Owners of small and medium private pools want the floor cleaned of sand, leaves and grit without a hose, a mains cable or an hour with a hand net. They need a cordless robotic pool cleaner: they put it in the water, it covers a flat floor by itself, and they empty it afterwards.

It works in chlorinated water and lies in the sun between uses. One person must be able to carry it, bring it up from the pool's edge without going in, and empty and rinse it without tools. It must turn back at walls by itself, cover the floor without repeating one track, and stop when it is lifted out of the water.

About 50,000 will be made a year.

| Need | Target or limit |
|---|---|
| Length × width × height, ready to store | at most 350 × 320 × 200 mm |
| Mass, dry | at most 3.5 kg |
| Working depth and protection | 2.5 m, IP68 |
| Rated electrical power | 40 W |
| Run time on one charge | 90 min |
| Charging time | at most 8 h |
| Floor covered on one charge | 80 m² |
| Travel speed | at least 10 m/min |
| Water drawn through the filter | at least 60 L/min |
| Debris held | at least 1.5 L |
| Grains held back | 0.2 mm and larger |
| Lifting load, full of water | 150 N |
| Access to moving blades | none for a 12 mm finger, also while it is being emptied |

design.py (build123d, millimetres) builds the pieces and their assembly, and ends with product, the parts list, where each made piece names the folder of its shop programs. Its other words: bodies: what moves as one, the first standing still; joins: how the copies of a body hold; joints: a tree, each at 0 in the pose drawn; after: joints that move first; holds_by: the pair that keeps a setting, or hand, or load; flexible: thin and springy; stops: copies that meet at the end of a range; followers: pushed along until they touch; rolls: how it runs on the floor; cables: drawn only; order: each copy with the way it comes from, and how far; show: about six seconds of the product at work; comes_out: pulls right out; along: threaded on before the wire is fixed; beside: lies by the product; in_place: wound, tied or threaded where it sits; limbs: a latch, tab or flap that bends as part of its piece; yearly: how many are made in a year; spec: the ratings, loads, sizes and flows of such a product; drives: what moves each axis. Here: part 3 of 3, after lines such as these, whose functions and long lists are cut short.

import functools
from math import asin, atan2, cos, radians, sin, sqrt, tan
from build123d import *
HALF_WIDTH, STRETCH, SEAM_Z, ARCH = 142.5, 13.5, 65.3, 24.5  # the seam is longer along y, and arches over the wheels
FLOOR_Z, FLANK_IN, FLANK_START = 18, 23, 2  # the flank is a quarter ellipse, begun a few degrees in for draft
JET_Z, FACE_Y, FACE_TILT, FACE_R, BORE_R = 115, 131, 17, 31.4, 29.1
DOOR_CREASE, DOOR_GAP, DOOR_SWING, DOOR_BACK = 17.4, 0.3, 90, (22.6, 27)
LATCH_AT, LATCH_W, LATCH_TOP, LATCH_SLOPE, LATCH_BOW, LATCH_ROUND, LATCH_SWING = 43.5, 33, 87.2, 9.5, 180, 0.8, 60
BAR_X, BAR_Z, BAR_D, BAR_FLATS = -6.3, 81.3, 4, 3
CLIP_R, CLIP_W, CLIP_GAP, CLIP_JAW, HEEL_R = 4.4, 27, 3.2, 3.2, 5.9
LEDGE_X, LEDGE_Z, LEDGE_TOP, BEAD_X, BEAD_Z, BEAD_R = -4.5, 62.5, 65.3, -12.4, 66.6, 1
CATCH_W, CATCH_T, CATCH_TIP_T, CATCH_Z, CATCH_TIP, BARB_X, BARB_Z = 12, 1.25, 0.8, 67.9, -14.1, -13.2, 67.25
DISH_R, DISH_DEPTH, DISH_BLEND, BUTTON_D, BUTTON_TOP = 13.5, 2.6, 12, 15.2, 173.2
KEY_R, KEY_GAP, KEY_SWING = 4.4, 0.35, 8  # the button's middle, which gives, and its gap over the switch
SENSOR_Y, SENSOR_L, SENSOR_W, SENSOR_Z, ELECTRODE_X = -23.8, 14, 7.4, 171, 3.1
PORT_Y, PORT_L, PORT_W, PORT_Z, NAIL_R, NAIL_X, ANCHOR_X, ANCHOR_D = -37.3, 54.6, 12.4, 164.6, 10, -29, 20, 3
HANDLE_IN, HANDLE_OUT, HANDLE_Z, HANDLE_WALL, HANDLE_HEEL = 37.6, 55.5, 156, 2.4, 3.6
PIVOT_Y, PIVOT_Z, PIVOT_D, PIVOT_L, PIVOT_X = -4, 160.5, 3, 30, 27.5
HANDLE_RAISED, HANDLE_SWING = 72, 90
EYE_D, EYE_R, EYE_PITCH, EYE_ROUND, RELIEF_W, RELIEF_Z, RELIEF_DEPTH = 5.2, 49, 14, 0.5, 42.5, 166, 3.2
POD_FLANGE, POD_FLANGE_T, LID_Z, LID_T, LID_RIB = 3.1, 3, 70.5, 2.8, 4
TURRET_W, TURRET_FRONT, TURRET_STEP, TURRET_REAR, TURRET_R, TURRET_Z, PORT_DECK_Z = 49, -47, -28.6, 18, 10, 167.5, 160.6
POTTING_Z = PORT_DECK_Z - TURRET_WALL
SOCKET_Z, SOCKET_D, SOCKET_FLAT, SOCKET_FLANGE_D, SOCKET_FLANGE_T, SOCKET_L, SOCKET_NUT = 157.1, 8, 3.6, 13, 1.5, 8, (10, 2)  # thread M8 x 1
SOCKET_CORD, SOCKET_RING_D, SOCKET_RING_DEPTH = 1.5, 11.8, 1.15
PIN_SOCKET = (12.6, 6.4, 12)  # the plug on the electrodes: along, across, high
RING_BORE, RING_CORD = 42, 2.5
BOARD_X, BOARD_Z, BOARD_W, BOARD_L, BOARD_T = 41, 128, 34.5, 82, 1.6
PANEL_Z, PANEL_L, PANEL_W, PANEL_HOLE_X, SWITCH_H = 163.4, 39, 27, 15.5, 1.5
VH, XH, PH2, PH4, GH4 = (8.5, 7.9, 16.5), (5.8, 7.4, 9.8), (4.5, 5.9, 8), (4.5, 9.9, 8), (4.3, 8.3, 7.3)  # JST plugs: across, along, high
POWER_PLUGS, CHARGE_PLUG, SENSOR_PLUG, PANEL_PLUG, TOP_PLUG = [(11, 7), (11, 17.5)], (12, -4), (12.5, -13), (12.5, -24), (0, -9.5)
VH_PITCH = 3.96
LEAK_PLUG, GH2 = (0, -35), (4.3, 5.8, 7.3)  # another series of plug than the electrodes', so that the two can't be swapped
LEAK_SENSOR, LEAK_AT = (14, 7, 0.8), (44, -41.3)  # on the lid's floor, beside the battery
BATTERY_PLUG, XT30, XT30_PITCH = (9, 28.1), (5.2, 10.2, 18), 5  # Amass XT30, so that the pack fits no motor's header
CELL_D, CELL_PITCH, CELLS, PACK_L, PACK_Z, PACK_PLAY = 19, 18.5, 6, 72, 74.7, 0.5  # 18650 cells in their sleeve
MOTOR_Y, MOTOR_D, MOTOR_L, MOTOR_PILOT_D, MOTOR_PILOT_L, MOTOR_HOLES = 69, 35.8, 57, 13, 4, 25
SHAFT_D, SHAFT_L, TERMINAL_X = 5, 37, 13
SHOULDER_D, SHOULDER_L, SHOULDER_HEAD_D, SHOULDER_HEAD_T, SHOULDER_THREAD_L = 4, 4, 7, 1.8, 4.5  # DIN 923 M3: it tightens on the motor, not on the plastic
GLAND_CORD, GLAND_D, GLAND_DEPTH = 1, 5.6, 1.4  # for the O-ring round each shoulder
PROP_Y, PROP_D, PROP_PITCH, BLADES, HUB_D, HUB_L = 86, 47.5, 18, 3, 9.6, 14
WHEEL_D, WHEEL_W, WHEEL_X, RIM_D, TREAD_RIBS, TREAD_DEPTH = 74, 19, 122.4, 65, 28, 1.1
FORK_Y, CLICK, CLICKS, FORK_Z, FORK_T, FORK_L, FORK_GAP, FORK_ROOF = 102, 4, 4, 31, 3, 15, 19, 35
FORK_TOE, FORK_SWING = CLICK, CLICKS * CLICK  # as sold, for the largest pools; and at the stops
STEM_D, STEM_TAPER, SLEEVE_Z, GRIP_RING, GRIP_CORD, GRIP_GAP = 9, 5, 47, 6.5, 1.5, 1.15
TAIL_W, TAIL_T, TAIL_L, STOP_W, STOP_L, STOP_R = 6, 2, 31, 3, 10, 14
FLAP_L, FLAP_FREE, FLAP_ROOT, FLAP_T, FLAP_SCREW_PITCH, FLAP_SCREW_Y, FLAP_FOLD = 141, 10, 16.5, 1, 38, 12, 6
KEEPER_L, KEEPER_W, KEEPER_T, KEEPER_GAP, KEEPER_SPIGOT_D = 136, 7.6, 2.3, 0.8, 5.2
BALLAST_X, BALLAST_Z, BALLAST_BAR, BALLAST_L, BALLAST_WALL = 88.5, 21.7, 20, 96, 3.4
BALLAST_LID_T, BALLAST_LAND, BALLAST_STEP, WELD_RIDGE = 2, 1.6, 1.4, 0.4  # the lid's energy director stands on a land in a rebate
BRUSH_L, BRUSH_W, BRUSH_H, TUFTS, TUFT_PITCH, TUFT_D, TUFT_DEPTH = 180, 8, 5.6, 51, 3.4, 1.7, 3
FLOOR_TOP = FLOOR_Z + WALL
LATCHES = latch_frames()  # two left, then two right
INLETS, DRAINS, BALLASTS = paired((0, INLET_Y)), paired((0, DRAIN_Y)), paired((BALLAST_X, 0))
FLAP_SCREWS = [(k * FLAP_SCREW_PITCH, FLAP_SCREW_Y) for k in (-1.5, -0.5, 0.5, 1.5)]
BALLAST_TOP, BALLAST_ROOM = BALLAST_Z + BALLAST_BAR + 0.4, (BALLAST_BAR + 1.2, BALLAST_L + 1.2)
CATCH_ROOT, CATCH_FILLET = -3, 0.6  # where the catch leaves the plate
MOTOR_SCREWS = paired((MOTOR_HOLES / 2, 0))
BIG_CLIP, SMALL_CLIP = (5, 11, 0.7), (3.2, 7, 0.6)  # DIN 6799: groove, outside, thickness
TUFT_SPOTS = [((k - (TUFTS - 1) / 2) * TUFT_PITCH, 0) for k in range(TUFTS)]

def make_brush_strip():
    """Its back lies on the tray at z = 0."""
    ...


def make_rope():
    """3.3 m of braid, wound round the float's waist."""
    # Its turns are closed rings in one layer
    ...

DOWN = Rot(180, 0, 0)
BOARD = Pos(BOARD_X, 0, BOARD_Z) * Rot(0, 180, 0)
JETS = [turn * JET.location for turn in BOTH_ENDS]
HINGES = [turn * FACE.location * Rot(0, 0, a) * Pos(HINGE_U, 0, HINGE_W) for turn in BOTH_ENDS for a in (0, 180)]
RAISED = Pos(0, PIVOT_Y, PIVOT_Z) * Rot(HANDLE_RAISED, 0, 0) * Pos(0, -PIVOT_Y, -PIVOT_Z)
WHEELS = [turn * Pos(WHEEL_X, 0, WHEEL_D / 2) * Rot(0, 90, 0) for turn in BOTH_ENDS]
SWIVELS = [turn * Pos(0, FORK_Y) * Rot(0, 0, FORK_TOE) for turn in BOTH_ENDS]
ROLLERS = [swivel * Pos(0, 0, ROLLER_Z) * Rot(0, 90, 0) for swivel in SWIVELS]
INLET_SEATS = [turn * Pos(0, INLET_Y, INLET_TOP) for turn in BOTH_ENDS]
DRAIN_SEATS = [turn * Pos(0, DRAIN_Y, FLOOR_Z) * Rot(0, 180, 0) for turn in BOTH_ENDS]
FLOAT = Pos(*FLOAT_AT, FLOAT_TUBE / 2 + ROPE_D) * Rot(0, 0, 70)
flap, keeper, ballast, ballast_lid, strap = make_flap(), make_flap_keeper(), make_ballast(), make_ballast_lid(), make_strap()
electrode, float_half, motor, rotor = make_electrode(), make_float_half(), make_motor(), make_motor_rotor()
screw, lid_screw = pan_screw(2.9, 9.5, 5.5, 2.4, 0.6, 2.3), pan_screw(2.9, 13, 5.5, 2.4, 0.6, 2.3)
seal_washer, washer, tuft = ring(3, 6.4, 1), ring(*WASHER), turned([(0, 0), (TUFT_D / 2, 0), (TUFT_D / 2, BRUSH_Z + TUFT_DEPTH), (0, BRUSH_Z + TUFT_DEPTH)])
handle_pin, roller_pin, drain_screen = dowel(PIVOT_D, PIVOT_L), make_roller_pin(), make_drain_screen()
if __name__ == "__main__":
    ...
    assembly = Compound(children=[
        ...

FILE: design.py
        *[Pos(x, y, FLOOR_TOP) * drain_screen for x, y in DRAINS],  # Drain screen
        *[seat * flap for seat in INLET_SEATS],  # Inlet flap
        *[seat * flap for seat in DRAIN_SEATS],  # Drain flap
        *[seat * keeper for seat in INLET_SEATS + DRAIN_SEATS],  # Flap keeper
        *[seat * Pos(x, y, KEEPER_GAP + KEEPER_T) * screw for seat in INLET_SEATS + DRAIN_SEATS for x, y in FLAP_SCREWS],  # Flap screw
        *[Pos(x, y, BALLAST_Z) * ballast for x, y in BALLASTS],  # Ballast
        *[Pos(x, y, BALLAST_TOP + WELD_RIDGE) * ballast_lid for x, y in BALLASTS],  # Ballast lid
        Pos(0, 0, FLOOR_Z) * make_brush_strip(),  # Brush strip-1
        *[Pos(x, y) * tuft for x, y in TUFT_SPOTS],  # Bristle tuft
        *[FLOAT * flip * float_half for flip in (Rot(0, 0, 0), DOWN)],  # Float half
        FLOAT * make_rope(),  # Rope-1
    ])


# ---------------------------------------------------------------- the product

def all_of(name, last, first=1):
    return [f"{name}-{k}" for k in range(first, last + 1)]

def point(place, x=0.0, y=0.0, z=0.0):
    return [round(v, 3) for v in (place * Pos(x, y, z)).position]


def way(place, x=0.0, y=0.0, z=0.0):
    return [round(v, 5) for v in (place * Pos(x, y, z)).position - place.position]


def made(folder, material, finish):
    return {"folder": folder, "material": material, "finish": finish}


def put(copies, direction=None, travel=30):
    return {"put": copies if isinstance(copies, list) else [copies], **({"from": direction, "travel": travel} if direction else {})}


WHITE, NAVY, SKY, GREY, BLACK = "#f4f4f6 plastic", "#1c4468 plastic", "#8db8dc plastic", "#48494b plastic", "black plastic"
A4 = {"material": "stainless steel 316", "finish": "stainless steel"}
SCREW = {"bought": "TAPPING 2.9x9.5", **A4}
MOTOR = "brushed DC motor size 555, 12 V 40 W, 4000 rpm, 0.065 N m, 5 mm stainless shaft with a stepped end, with EMI capacitors"
ENDS, SIDES = ("front", "rear"), ("left", "right")
UP, UNDER = [0, 0, 1], [0, 0, -1]


def plug_piece(name, grams):
    return {"bought": name, "material": "PA6", "finish": "#eee9da plastic", "grams": grams}


def lead(d, colour, *stops):
    """A wire inside the pod, through (point, heading) pairs."""
    return {"d": d, "finish": f"{colour} rubber", "through": [["dome", list(at), list(heading)] for at, heading in stops]}


def at_plug(spot, size, pin):
    return point(BOARD, spot[0] + 0.4, spot[1] + pin, BOARD_T + size[2])


def motor_lead(colour, spot, pin, end, side):
    """From a power plug, under the motors' tails and up to a terminal."""
    x, y, z = at_plug(spot, VH, pin)
    tab_y, low = end * (MOTOR_Y - MOTOR_L - 4.5 - 0.6 * side), JET_Z - 14 + 1.3 * side
    return lead(1.8, colour, ((x, y, z), UNDER), ((x - 8, (y + tab_y) / 2 + 0.3 * (y - tab_y) * (side < 0), low), (-1, (tab_y - y) / 16, 0)),
                *[((-4, tab_y * 0.6, low), (-1, 0, 0))] * (side < 0), ((side * TERMINAL_X, tab_y, JET_Z - 0.3), UP))


def battery_lead(colour, pin):
    """From the pack round a loop, long enough to be plugged in while the lid is off."""
    top, z = PACK_Z + CELL_D, PACK_Z + CELL_D + 7 + pin / 2
    loop = [((BOARD_X + dx, y, z), heading) for dx, y, heading in ((11, 20, (0, -1, 0)), (11, -8, (0, -1, 0)), (3, -16, (-1, 0, 0)), (-5, -8, (0, 1, 0)), (-5, 16, (0, 1, 0)))]
    return lead(1.8, colour, ((BOARD_X + 5.5 + pin, PACK_L / 2 - 3, top), UP), *loop, (at_plug(BATTERY_PLUG, XT30, pin), UP))


def leak_lead(s):
    """From the sensor on the lid round a loop over the battery's; it too can be plugged in while the lid is off."""
    (x, y), z = LEAK_AT, JET_Z - 7 + s
    loop = [((BOARD_X + dx, v, z), heading) for dx, v, heading in ((11, -28, (0, 1, 0)), (11, 0, (0, 1, 0)), (5.5, 6, (-1, 0, 0)), (0, 0, (0, -1, 0)), (0, -24, (0, -1, 0)))]
    return lead(0.9, "white", ((x + 3, y - s, LID_Z + LID_T + LEAK_SENSOR[2]), UP), ((BOARD_X + 11, y - s, PACK_Z + CELL_D + 2.3), UP), *loop, (at_plug(LEAK_PLUG, GH2, 0.625 * s), UP))


def turret_lead(d, colour, start, spot, size, pin, lane=0.0):
    """From the turret, over the motor, down past the board's edge and up into a plug."""
    x, y, z = at_plug(spot, size, pin)
    return lead(d, colour, (start, UNDER), ((11, start[1] + lane, JET_Z + 20.6), (1, 0, 0)), ((20.3, (3 * (start[1] + lane) + y) / 4, BOARD_Z - 0.5), (0, (y - start[1]) / 25, -1)),
                ((20.3, y, z - 5), UNDER), (((20.3 + x) / 2, y, z - 9.5), (1, 0, 0)), ((x, y, z - 5), UP), ((x, y, z), UP))


def motor_unit(k):
    out = way(JETS[k], z=1)
    back, n = [-v for v in out], k + 1
    return [{"group": f"{ENDS[k]} motor unit", "steps": [
        put(f"End cap-{n}"), put([f"Motor-{n}", f"Motor rotor-{n}"], back, 60), put(f"Shaft seal-{2 * n - 1}", out, 35), put(f"Shaft seal-{2 * n}", out, 35),
        put(all_of("Motor screw O-ring", 2 * n, 2 * n - 1), out), put(all_of("Motor screw with locking patch", 2 * n, 2 * n - 1), out), put(f"End cap O-ring-{n}", back, 60)]},
        put(f"@{ENDS[k]} motor unit", out, 70), put(all_of("End cap screw", 4 * n, 4 * n - 3), out)]


def outlet(k):
    out, face, n = way(JETS[k], z=1), way(HINGES[2 * k], z=1), k + 1
    return [put(f"Propeller washer-{2 * n - 1}", out, 70), put(f"Propeller-{n}", out, 70), put(f"Propeller washer-{2 * n}", out, 60), put(f"Propeller nut-{n}", out, 60),
            {"group": f"{ENDS[k]} outlet", "steps": [put(f"Duct-{n}"), put(f"Door-{2 * n - 1}", face), put(f"Door-{2 * n}", face), put(f"Bezel-{n}", face)]},
            put(f"@{ENDS[k]} outlet", out, 70), put(f"Duct screw-{n}", UNDER)]


def running_gear(k):
    out, n = way(WHEELS[k], z=1), k + 1
    # The tyre is moulded onto the wheel, not pushed on
    return [{"group": f"{SIDES[k]} wheel", "steps": [put(f"Wheel-{n}"), {"put": [f"Tyre-{n}"], "from": [-v for v in out], "travel": 30}]},
            put(f"@{SIDES[k]} wheel", out), put(f"Axle-{n}", out, 45), put(f"Axle clip-{n}", UP),
            {"group": f"{ENDS[k]} steering", "steps": [put(f"Fork-{n}"), put(f"Roller-{n}", UNDER), put(f"Roller pin-{n}", way(ROLLERS[k], z=1), 40), put(f"Roller clip-{n}", way(ROLLERS[k], x=-1), 35)]},
            put(f"@{ENDS[k]} steering", UNDER, 40), put(f"Fork O-ring-{n}", UP), put(f"Fork washer-{n}", UP), put(f"Fork screw-{n}", UP)]


CLASPS = [(f"latch {n}", copy, frame.location) for n, (copy, frame) in enumerate(zip(all_of("Left latch", 2) + all_of("Right latch", 2), LATCHES), 1)]
OPEN_LATCHES = {name: LATCH_SWING for name, _, _ in CLASPS}
FLAPS = [(f"{end} {kind.lower()}", f"{kind}-{k + 1}", seats[k], lift)
         for kind, seats, lift in (("Inlet flap", INLET_SEATS, 60), ("Drain flap", DRAIN_SEATS, 25)) for k, end in enumerate(ENDS)]


def jet_stroke(k, running):
    """What stands open while one propeller runs."""
    return {f"{ENDS[k]} door {n}": DOOR_SWING * running for n in (1, 2)}


product = {
    "name": "Cordless robotic pool cleaner",
    "yearly": 50000,
    "pieces": {
        "Tray": made("tray", "ASA", NAVY),
        "Dome": made("dome", "ASA", WHITE),
        "Cap": made("cap", "ASA", GREY),
        "Handle": made("handle", "ASA", GREY),
        "Port cover": made("port_cover", "silicone", "#4f5053 rubber"),
        "Button": made("button", "silicone", "#b9bcc0 rubber"),
        "Water electrode": made("electrode", "stainless steel 316", "stainless steel"),
        "Nozzle": made("nozzle", "ASA", WHITE),
        "Bezel": made("bezel", "ASA", WHITE),
        "Door": made("door", "acetal (POM)", SKY),  # all acetal here is the UV-stabilised copolymer, which bears pool water
        "Duct": made("duct", "ASA", WHITE),
        "Left latch": made("left_latch", "acetal (POM)", "#b4d6ee plastic"),
        "Right latch": made("right_latch", "acetal (POM)", "#b4d6ee plastic"),
        "Pod": made("pod", "PC-ABS", "#303134 plastic"),
        "Pod lid": made("pod_lid", "PC-ABS", "#303134 plastic"),
        "End cap": made("end_cap", "PC-ABS", "#303134 plastic"),
        "Battery strap": made("strap", "ABS", BLACK),
        "Battery pad": made("battery_pad", "foam", "black foam"),
        "Propeller": made("propeller", "PP-GF30", BLACK),
        "Main board": made("main_board", "FR4", "green"),  # its controller's program (reversing, speed, parking) is left out
        "Top board": made("top_board", "FR4", "green"),
        "Filter frame": made("filter_frame", "PP", "#d9dde0 plastic"),
        "Filter mesh": made("filter_mesh", "fabric", "white fabric"),  # polyester, 180 micron
        "Drain screen": made("drain_screen", "fabric", "white fabric"),  # the same mesh
        "Turret screen": made("turret_screen", "fabric", "white fabric"),  # and here too
        "Wheel": made("wheel", "PP", "#d5d6d8 plastic"),  # UV-stabilised, like the brush strip's PP and the float's HDPE
        "Tyre": made("tyre", "TPE", "#4a4a4a rubber"),
        "Axle": made("axle", "stainless steel 316", "stainless steel"),
        "Fork": made("fork", "acetal (POM)", GREY),
        "Roller": made("roller", "acetal (POM)", GREY),
        "Roller pin": made("roller_pin", "stainless steel 316", "stainless steel"),
        "Inlet flap": made("flap", "silicone", "#c9d3d8 rubber"),
        "Drain flap": made("flap", "silicone", "#c9d3d8 rubber"),
        "Flap keeper": made("flap_keeper", "ASA", NAVY),
        "Ballast": made("ballast", "mild steel S235", "dark grey paint"),
        "Ballast lid": made("ballast_lid", "ASA", NAVY),
        "Brush strip": made("brush_strip", "PP", "#3aa0cf plastic"),
        "Float half": made("float_half", "HDPE", "#f0552b plastic"),
        "Motor": {"bought": MOTOR, "material": "steel", "finish": "zinc steel", "grams": 140,
                  "threads": [{"male": False, "d": 3, "pitch": 0.5, "from": [x, y, 0], "to": [x, y, -3.5]} for x, y in MOTOR_SCREWS]},
        "Motor rotor": {"bought": MOTOR, "material": "stainless steel 316", "finish": "stainless steel", "grams": 80,
                        "threads": [{"male": True, "d": 3, "pitch": 0.5, "from": [0, 0, SHAFT_L], "to": [0, 0, PROP_Y - MOTOR_Y + HUB_L - 1]}]},
        "Battery": {"bought": "lithium-ion battery pack 3S2P 18650, 11.1 V 5.2 Ah, with protection board, thermistor and fuse", "finish": "#2f6fc4 plastic", "grams": 300},
        "Charging socket": {"bought": "waterproof DC socket 5.5 x 2.1 for rear mounting, IP68, 12.6 V 1 A, with its lead", "finish": BLACK, "grams": 3,
                            "threads": [{"male": True, "d": SOCKET_D, "pitch": 1, "from": [0, 0, PORT_DECK_Z + SOCKET_NUT[1] - SOCKET_Z], "to": [0, 0, SOCKET_CORD]}]},
        "Socket nut": {"bought": "panel nut M8 x 1, 10 x 2", "grams": 0.6, **A4, "threads": [{"male": False, "d": SOCKET_D, "pitch": 1, "from": [0, 0, 0], "to": [0, 0, SOCKET_NUT[1]]}]},
        "Socket O-ring": {"bought": f"ORING {SOCKET_D}x{SOCKET_CORD}", "material": "rubber EPDM"},
        "Electrode socket": plug_piece("2-pole plug, 6.2 pitch, with crimped gold-plated contacts for 2 mm pins", 1),
        "Power plug": plug_piece("JST VH 2-pin header and plug, 10 A", 2),
        "Battery plug": plug_piece("Amass XT30UPB-M header and XT30U-F plug, 15 A", 2),
        "Charge plug": plug_piece("JST XH 2-pin header and plug, 3 A", 0.6),
        "Electrode plug": plug_piece("JST PH 2-pin header and plug, 2 A", 0.3),
        "Panel plug": plug_piece("JST PH 4-pin header and plug, 2 A", 0.5),
        "Leak plug": plug_piece("JST GH 2-pin header and plug, 1 A", 0.2),
        "Leak sensor": {"bought": "leak sensor board 14 x 7 x 0.8 with two bare gold-plated tracks and its lead", "material": "FR4", "finish": "green", "grams": 0.3},
        "Top board plug": plug_piece("JST GH 4-pin header and plug, 1 A", 0.3),
        "Shaft seal": {"bought": "sprung lip seal 5 x 12 x 4, FKM, greased", "material": "rubber FKM", "finish": "black rubber", "grams": 0.5},
        "End cap O-ring": {"bought": f"ORING {RING_BORE}x{RING_CORD}", "material": "rubber EPDM"},
        "Pod seal": {"bought": "silicone O-ring 137 x 2.5", "material": "silicone", "finish": "#c8452f rubber", "grams": 2.5},
        "Sealing washer": {"bought": "bonded seal washer 3.1 x 6.4 x 1, stainless with an EPDM lip", "grams": 0.2, **A4},
        "Desiccant bag": {"bought": "silica gel bag 5 g, self-adhesive", "material": "fabric", "finish": "white fabric", "grams": 6},
        "Bristle tuft": {"bought": "tuft of nylon bristles, 1.7 x 15.4", "material": "PA6", "finish": BLACK, "grams": 0.03, "flexible": True},
        "Rope": {"bought": "braided UV-stabilised PP rope, 2.7 mm x 3.3 m", "material": "fabric", "finish": "white fabric", "grams": 12},
        **{name: SCREW for name in ("Cap screw", "Duct screw", "Pod screw", "Board screw", "End cap screw", "Leak test screw", "Strap screw", "Fork screw", "Flap screw")},
        "Lid screw": {"bought": "TAPPING 2.9x13", **A4},
        "Top board screw": {"bought": "TAPPING 2.2x6.5", **A4},
        "Motor screw with locking patch": {"bought": "shoulder screw DIN 923 M3, shoulder 4 x 4", "grams": 1.1, **A4,  # a nylon patch, since liquid thread lock cracks PC-ABS
                                           "threads": [{"male": True, "d": 3, "pitch": 0.5, "from": [0, 0, -SHOULDER_L - SHOULDER_THREAD_L], "to": [0, 0, -SHOULDER_L]}]},
        "Motor screw O-ring": {"bought": f"ORING {SHOULDER_D}x{GLAND_CORD}", "material": "rubber EPDM"},
        "Propeller nut": {"bought": "ISO10511 M3", **A4},
        "Fork O-ring": {"bought": f"ORING {GRIP_RING}x{GRIP_CORD}", "material": "rubber EPDM"},
        **{name: {"bought": "large washer ISO 7093 M3, 3.2 x 9 x 0.8", "grams": 0.35, **A4} for name in ("Fork washer", "Propeller washer")},
        **{name: {"bought": f"DIN6799 {clip[0]}", **A4} for name, clip in (("Axle clip", BIG_CLIP), ("Roller clip", SMALL_CLIP))},
        "Handle pin": {"bought": f"ISO2338 {PIVOT_D}x{PIVOT_L}", **A4},
    },
    "bodies": {
        "tray": ["Tray-1"],
        "dome": [copy for name, count in (
            ("Dome", 1), ("Cap", 1), ("Handle pin", 2), ("Cap screw", 4), ("Port cover", 1), ("Nozzle", 2), ("Bezel", 2), ("Duct", 2), ("Duct screw", 2), ("Pod", 1), ("Pod screw", 4),
            ("Button", 1), ("Top board", 1), ("Top board plug", 1), ("Top board screw", 2), ("Charging socket", 1), ("Socket O-ring", 1), ("Socket nut", 1),
            ("Water electrode", 2), ("Electrode socket", 1), ("Main board", 1), ("Motor screw O-ring", 4),
            ("Power plug", 2), ("Battery plug", 1), ("Charge plug", 1), ("Electrode plug", 1), ("Panel plug", 1), ("Leak plug", 1), ("Leak sensor", 1), ("Turret screen", 1), ("Board screw", 4), ("Desiccant bag", 1), ("End cap", 2),
            ("End cap O-ring", 2), ("End cap screw", 8), ("Shaft seal", 4), ("Motor", 2), ("Sealing washer", 1), ("Leak test screw", 1), ("Motor screw with locking patch", 4),
            ("Pod lid", 1), ("Pod seal", 1), ("Lid screw", 10), ("Battery pad", 1), ("Battery", 1), ("Battery strap", 2), ("Strap screw", 4)) for copy in all_of(name, count)],
        "handle": ["Handle-1"],
        **{name: [copy] for name, copy, _ in CLASPS},
        **{f"{end} door {n}": [f"Door-{2 * k + n}"] for k, end in enumerate(ENDS) for n in (1, 2)},
        **{f"{end} propeller": [f"Motor rotor-{n}", *all_of("Propeller washer", 2 * n, 2 * n - 1), f"Propeller-{n}", f"Propeller nut-{n}"] for n, end in enumerate(ENDS, 1)},
        **{f"{side} wheel": [f"Wheel-{n}", f"Tyre-{n}"] for n, side in enumerate(SIDES, 1)},
        **{f"{end} fork": [f"{name}-{n}" for name in ("Fork", "Fork O-ring", "Fork washer", "Fork screw", "Roller pin", "Roller clip")] for n, end in enumerate(ENDS, 1)},
        **{f"{end} roller": [f"Roller-{n}"] for n, end in enumerate(ENDS, 1)},
    },
    "joins": [
        *[[f"{name}-{n}", f"{other}-{n}", how] for n in (1, 2) for name, other, how in (("Bezel", "Duct", "glue"), ("Tyre", "Wheel", "overmould"))],
        *[[f"Shaft seal-{n}", f"End cap-{(n + 1) // 2}", "press"] for n in range(1, 5)],
        *[[copy, "Cap-1", "press"] for copy in all_of("Handle pin", 2)],
        # The electrodes are potted in their well in the turret; the potting isn't drawn
        *[[copy, "Pod-1", "glue"] for copy in (*all_of("Water electrode", 2), "Desiccant bag-1")],
        *[["Electrode socket-1", copy, "press"] for copy in all_of("Water electrode", 2)],
        # Header and plug are drawn as one; only the header is soldered, and the plug pulls out
        *[[copy, "Main board-1", "solder"] for copy in (*all_of("Power plug", 2), "Battery plug-1", "Charge plug-1", "Electrode plug-1", "Panel plug-1", "Leak plug-1")],
        ["Top board plug-1", "Top board-1", "solder"],
        ["Port cover-1", "Cap-1", "snap"],
        *[[copy, "Dome-1", "glue"] for copy in all_of("Nozzle", 2)],  # methacrylate, in the rebate; the duct, which goes in through its bore, locks it there
        ["Battery pad-1", "Pod lid-1", "glue"],
        ["Leak sensor-1", "Pod lid-1", "glue"],
        ["Turret screen-1", "Dome-1", "glue"],
        ["Filter frame-1", "Tray-1", "rests"],
        *[[copy, "Tray-1", "glue"] for copy in all_of("Ballast", 2)],  # bedded in polyurethane sealant
        *[[copy, "Tray-1", "weld"] for copy in all_of("Ballast lid", 2)],  # ultrasonic
        ["Filter frame-1", "Filter mesh-1", "overmould"],
        *[[copy, "Tray-1", "glue"] for copy in all_of("Drain screen", 2)],
        ["Brush strip-1", "Tray-1", "snap"],
        *[[copy, "Brush strip-1", "press"] for copy in all_of("Bristle tuft", TUFTS)],  # each is folded and driven in with a wire staple
        ["Float half-1", "Float half-2", "weld"],  # hot plate
        ["Rope-1", "Float half-1", "linked"],  # as packed; in use it is knotted to float and handle
    ],
    "joints": [
        {"name": "lift off", "type": "slide", "on": "tray", "moves": "dome", "at": [0, 0, SEAM_Z], "axis": UP, "range": [0, 60], "comes_out": True, "holds_by": "hand", "after": OPEN_LATCHES},
        {"name": "handle", "type": "hinge", "on": "dome", "moves": "handle", "at": [0, PIVOT_Y, PIVOT_Z], "axis": [1, 0, 0],
         "range": [-HANDLE_RAISED, HANDLE_SWING - HANDLE_RAISED], "holds_by": "posed"},
        *[{"name": name, "type": "hinge", "on": "dome", "moves": name, "at": point(place, BAR_X, 0, BAR_Z), "axis": way(place, y=-1),
           "range": [0, LATCH_SWING], "holds_by": [copy, "Dome-1"]} for name, copy, place in CLASPS],
        *[{"name": f"{ENDS[k // 2]} door {k % 2 + 1}", "type": "hinge", "on": "dome", "moves": f"{ENDS[k // 2]} door {k % 2 + 1}", "at": point(hinge), "axis": way(hinge, y=1),
           "range": [0, DOOR_SWING], "holds_by": "load"} for k, hinge in enumerate(HINGES)],
        *[{"name": f"{end} propeller", "type": "hinge", "on": "dome", "moves": f"{end} propeller", "at": point(jet, z=MOTOR_Y), "axis": way(jet, z=1)} for end, jet in zip(ENDS, JETS)],
        *[{"name": f"{side} wheel", "type": "hinge", "on": "tray", "moves": f"{side} wheel", "at": point(place, z=WHEEL_W / 2), "axis": [1, 0, 0]} for side, place in zip(SIDES, WHEELS)],
        *[{"name": f"{end} fork", "type": "hinge", "on": "tray", "moves": f"{end} fork", "at": point(place, z=FORK_ROOF), "axis": UP,
           "range": [-FORK_SWING - FORK_TOE, FORK_SWING - FORK_TOE], "holds_by": [f"Fork-{n}", "Tray-1"]} for n, (end, place) in enumerate(zip(ENDS, SWIVELS), 1)],
        *[{"name": f"{end} roller", "type": "hinge", "on": f"{end} fork", "moves": f"{end} roller", "at": point(place), "axis": way(Rot(0, 0, FORK_TOE), x=1)} for end, place in zip(ENDS, ROLLERS)],
    ],
    "stops": [
        *[{"joint": name, "at": LATCH_SWING, "between": [copy, "Dome-1"]} for name, copy, _ in CLASPS],
        *[{"joint": "handle", "at": at - HANDLE_RAISED, "between": ["Handle-1", "Cap-1"]} for at in (0, HANDLE_SWING)],
        *[{"joint": f"{end} fork", "at": s * FORK_SWING - FORK_TOE, "between": [f"Fork-{n}", "Tray-1"]} for n, end in enumerate(ENDS, 1) for s in (1, -1)],
        *[{"joint": f"{end} door {n}", "at": at, "between": [f"Door-{2 * k + n}", f"{seat}-{k + 1}"]}
          for k, end in enumerate(ENDS) for n in (1, 2) for at, seat in ((0, "Duct"), (DOOR_SWING, "Bezel"))],
    ],
    "limbs": [
        *[{"name": name, "of": copy, "box": [[-FLAP_L, -FLAP_FREE - 1, -1], [FLAP_L, FLAP_FOLD, FLAP_T + 1]], "at": point(seat, 0, FLAP_FOLD, FLAP_T),
           "axis": way(seat, x=-1), "range": [0, lift]} for name, copy, seat, lift in FLAPS],
        *[{"name": f"{name} catch", "of": copy, "box": [[CATCH_TIP - 1, -CATCH_W, LEDGE_TOP], [CATCH_ROOT - CATCH_FILLET, CATCH_W, CATCH_Z + 2]],
           "at": point(place, CATCH_ROOT - CATCH_FILLET, 0, CATCH_Z + CATCH_T), "axis": way(place, y=1), "range": [0, 6]} for name, copy, place in CLASPS],
        *[{"name": f"{end} click", "of": f"Fork-{n}", "box": [[-TAIL_W, -TAIL_L - 1, FORK_Z - 1], [TAIL_W, -FORK_L / 2 - 0.5, FORK_ROOF + 2]],
           "at": point(place, 0, -FORK_L / 2 - 0.5, FORK_Z), "axis": way(place, x=1), "range": [0, 3]} for n, (end, place) in enumerate(zip(ENDS, SWIVELS), 1)],
        {"name": "button", "of": "Button-1", "box": [[-KEY_R, -KEY_R, 0], [KEY_R, KEY_R, BUTTON_TOP - PANEL_Z + 1]], "at": [0, KEY_R, BUTTON_TOP], "axis": [1, 0, 0], "range": [0, KEY_SWING]},
    ],
    "followers": [{"joint": f"{name} catch", "between": [f"{name} catch", "Tray-1"], "toward": -1} for name, _, _ in CLASPS]
    + [{"joint": f"{end} click", "between": [f"{end} click", "Tray-1"], "toward": -1} for end in ENDS],
    # A motor would stall at 0.25 N m and 14 A; the board's limiter holds it to 7 A, and so to this peak
    "drives": [{"joint": f"{end} propeller", "by": [f"Motor-{n}", f"Motor rotor-{n}"], "rated": 0.065, "peak": 0.12, "speed": 24000} for n, end in enumerate(ENDS, 1)],
    "rolls": {"along": [0, 1, 0], "wheels": [*[[f"{side} wheel", f"Tyre-{n}"] for n, side in enumerate(SIDES, 1)], *[[f"{end} roller", f"Roller-{n}"] for n, end in enumerate(ENDS, 1)]]},
    # Rails: VBAT, 11.1 V, 3.6 A rated and 7 A at most, from the pack through J1 and the 10 A slow fuse F1; +3V3, 20 mA, from U1;
    # charge input, 12.6 V 1 A, from the socket through J4, the 1.5 A resetting fuse F2, the switch Q3, which opens above 13.6 V, and a blocking diode.
    # Front motor: Q1, J2. Rear motor: Q2, J3. One runs at a time, on 18 AWG pairs. The comparator U5 chops both at 7 A through the gates U6 and U7, whatever U2 does;
    # U2 reads the shunt, and stops a motor that is blocked or runs light in air.
    # Water electrodes: J5, to an input of U2; over 22 k (in the pool 1 to 5 k, under a film of water over 100 k) they stop both motors.
    # Button and lamps: J6, by four leads; the button shuts U6 and U7 too. The accelerometer U3 on the board feels the wall.
    # Leak sensor: J7, to an input of U2; once it has been wet, U2 keeps U6 and U7 shut and Q3 open, and flashes the lamps.
    "cables": [
        *[battery_lead(colour, s * XT30_PITCH / 2) for colour, s in (("red", -1), ("black", 1))],
        *[leak_lead(s) for s in (-1, 1)],
        *[motor_lead(colour, spot, pin, end, side) for spot, end in zip(POWER_PLUGS, (-1, 1)) for colour, pin, side in (("red", -VH_PITCH / 2, -end), ("black", VH_PITCH / 2, end))],
        *[turret_lead(1.2, colour, (0, PORT_Y + 2.2 * s, SOCKET_Z - SOCKET_L), CHARGE_PLUG, XH, 1.25 * s) for colour, s in (("red", -1), ("black", 1))],
        *[turret_lead(1, "yellow", (ELECTRODE_X * s, SENSOR_Y, POTTING_Z - PIN_SOCKET[2]), SENSOR_PLUG, PH2, s) for s in (-1, 1)],
        *[turret_lead(0.9, colour, (TOP_PLUG[0] + 1.25 * k, TOP_PLUG[1], PANEL_Z - BOARD_T - GH4[2]), PANEL_PLUG, PH4, 2 * k, 1.1 * k)
          for colour, k in (("black", -1.5), ("grey", -0.5), ("blue", 0.5), ("red", 1.5))],
    ],
    "order": [
        put("Dome-1"), put(all_of("Nozzle", 2), UP, 20),
        {"group": "cap", "steps": [put("Cap-1"), put("Handle-1", UP), put("Handle pin-1", [-1, 0, 0], 35), put("Handle pin-2", [1, 0, 0], 35)]},
        put("@cap", UP), put(all_of("Cap screw", 4), UNDER), put("Turret screen-1", UNDER),
        {"group": "pod", "steps": [
            put("Pod-1"), put(all_of("Water electrode", 2), UP),
            {"group": "socket", "steps": [put("Charging socket-1"), put("Socket O-ring-1", UP)]},
            put("@socket", UNDER, 100), put("Socket nut-1", UP), put("Electrode socket-1", UNDER, 100), put("Button-1", UNDER, 100),
            {"group": "top board", "steps": [put("Top board-1"), put("Top board plug-1", UNDER)]},
            put("@top board", UNDER, 90), put(all_of("Top board screw", 2), UNDER, 90),
            {"group": "main board", "steps": [put("Main board-1"), put([*all_of("Power plug", 2), "Battery plug-1", "Charge plug-1", "Electrode plug-1", "Panel plug-1", "Leak plug-1"], UNDER)]},
            put("@main board", UNDER, 60), put(all_of("Board screw", 4), UNDER, 70), put("Desiccant bag-1", UNDER, 70),
            *motor_unit(0), *motor_unit(1),
            {"group": "lid", "steps": [put("Pod lid-1"), put("Battery pad-1", UP), put("Leak sensor-1", UP), put("Battery-1", UP), put(all_of("Battery strap", 2), UP),
                                       put(all_of("Strap screw", 4), UP), put("Pod seal-1", UP)]},
            put("@lid", UNDER), put(all_of("Lid screw", 10), UNDER), put("Sealing washer-1", UP), put("Leak test screw-1", UP)]},
        put("@pod", UNDER, 100), put(all_of("Pod screw", 4), UNDER, 70),
        *outlet(0), *outlet(1), put("Port cover-1", UP),
        *[{**put(copy), "path": [[0, 0, CLIP_JAW + BAR_D / 2 + 0.1], way(place, x=30)]} for _, copy, place in CLASPS],
        {"group": "bottom", "steps": [
            put("Tray-1"), put(all_of("Ballast", 2), UP, 60), put(all_of("Ballast lid", 2), UP), put(all_of("Drain screen", 2), UP),
            put(all_of("Inlet flap", 2), UP), put(all_of("Flap keeper", 2), UP), put(all_of("Flap screw", 8), UP),
            put(all_of("Drain flap", 2), UNDER), put(all_of("Flap keeper", 4, 3), UNDER), put(all_of("Flap screw", 16, 9), UNDER),
            *running_gear(0), *running_gear(1),
            {"group": "brush", "steps": [put("Brush strip-1"), put(all_of("Bristle tuft", TUFTS), UNDER)]}, put("@brush", UNDER),
            # The frame is moulded onto the mesh, not laid on it
            {"group": "filter", "steps": [put("Filter mesh-1"), put("Filter frame-1", UP)]}, put("@filter", UP)]},
        put("@bottom", UNDER, 40),  # the latches are swung open for this, and shut after it
        {"group": "float", "steps": [put("Float half-2"), put("Float half-1", UP), {"put": ["Rope-1"], "in_place": "wound"}]}, put("@float", UP),
    ],
    "beside": ["Float half-1", "Float half-2", "Rope-1"],
    "show": [
        {"move": {"button": KEY_SWING, "front fork": CLICK, "rear fork": CLICK}, "seconds": 0.3},
        {"move": {"button": 0, "front fork": 0, "rear fork": 0, "handle": -HANDLE_RAISED}, "seconds": 0.8},
        {"move": {**jet_stroke(0, 1), "front inlet flap": 45, "rear inlet flap": 45, "front propeller": -360}, "seconds": 0.5},
        {"move": {"front propeller": -3600, "roll": 280}, "seconds": 1.6, "steady": True},
        {"move": {**jet_stroke(0, 0), **jet_stroke(1, 1), "rear propeller": -360}, "seconds": 0.6},
        {"move": {"rear propeller": -3600, "roll": 0}, "seconds": 1.6, "steady": True},
        {"move": {**jet_stroke(1, 0), "front inlet flap": 0, "rear inlet flap": 0, "handle": 0}, "seconds": 0.8},
        {"move": OPEN_LATCHES, "seconds": 0.5},
        {"move": {"lift off": 60}, "seconds": 0.8},
        {"move": {"lift off": 0}, "seconds": 0.8},
        {"move": dict.fromkeys(OPEN_LATCHES, 0), "seconds": 0.5},
    ],
    "spec": {
        "size": [285, 312, None], "grams": 3000, "volts": 11.1, "watts": 40, "ip": 68, "run_hours": 1.5, "depth_m": 2.5, "use": "outdoor, wet", "rpm": 4000,
        "loads": [{"on": "Handle-1", "newtons": 150, "way": UP, "at": point(RAISED, 0, HANDLE_IN + 9, RELIEF_Z)}],
    },
}
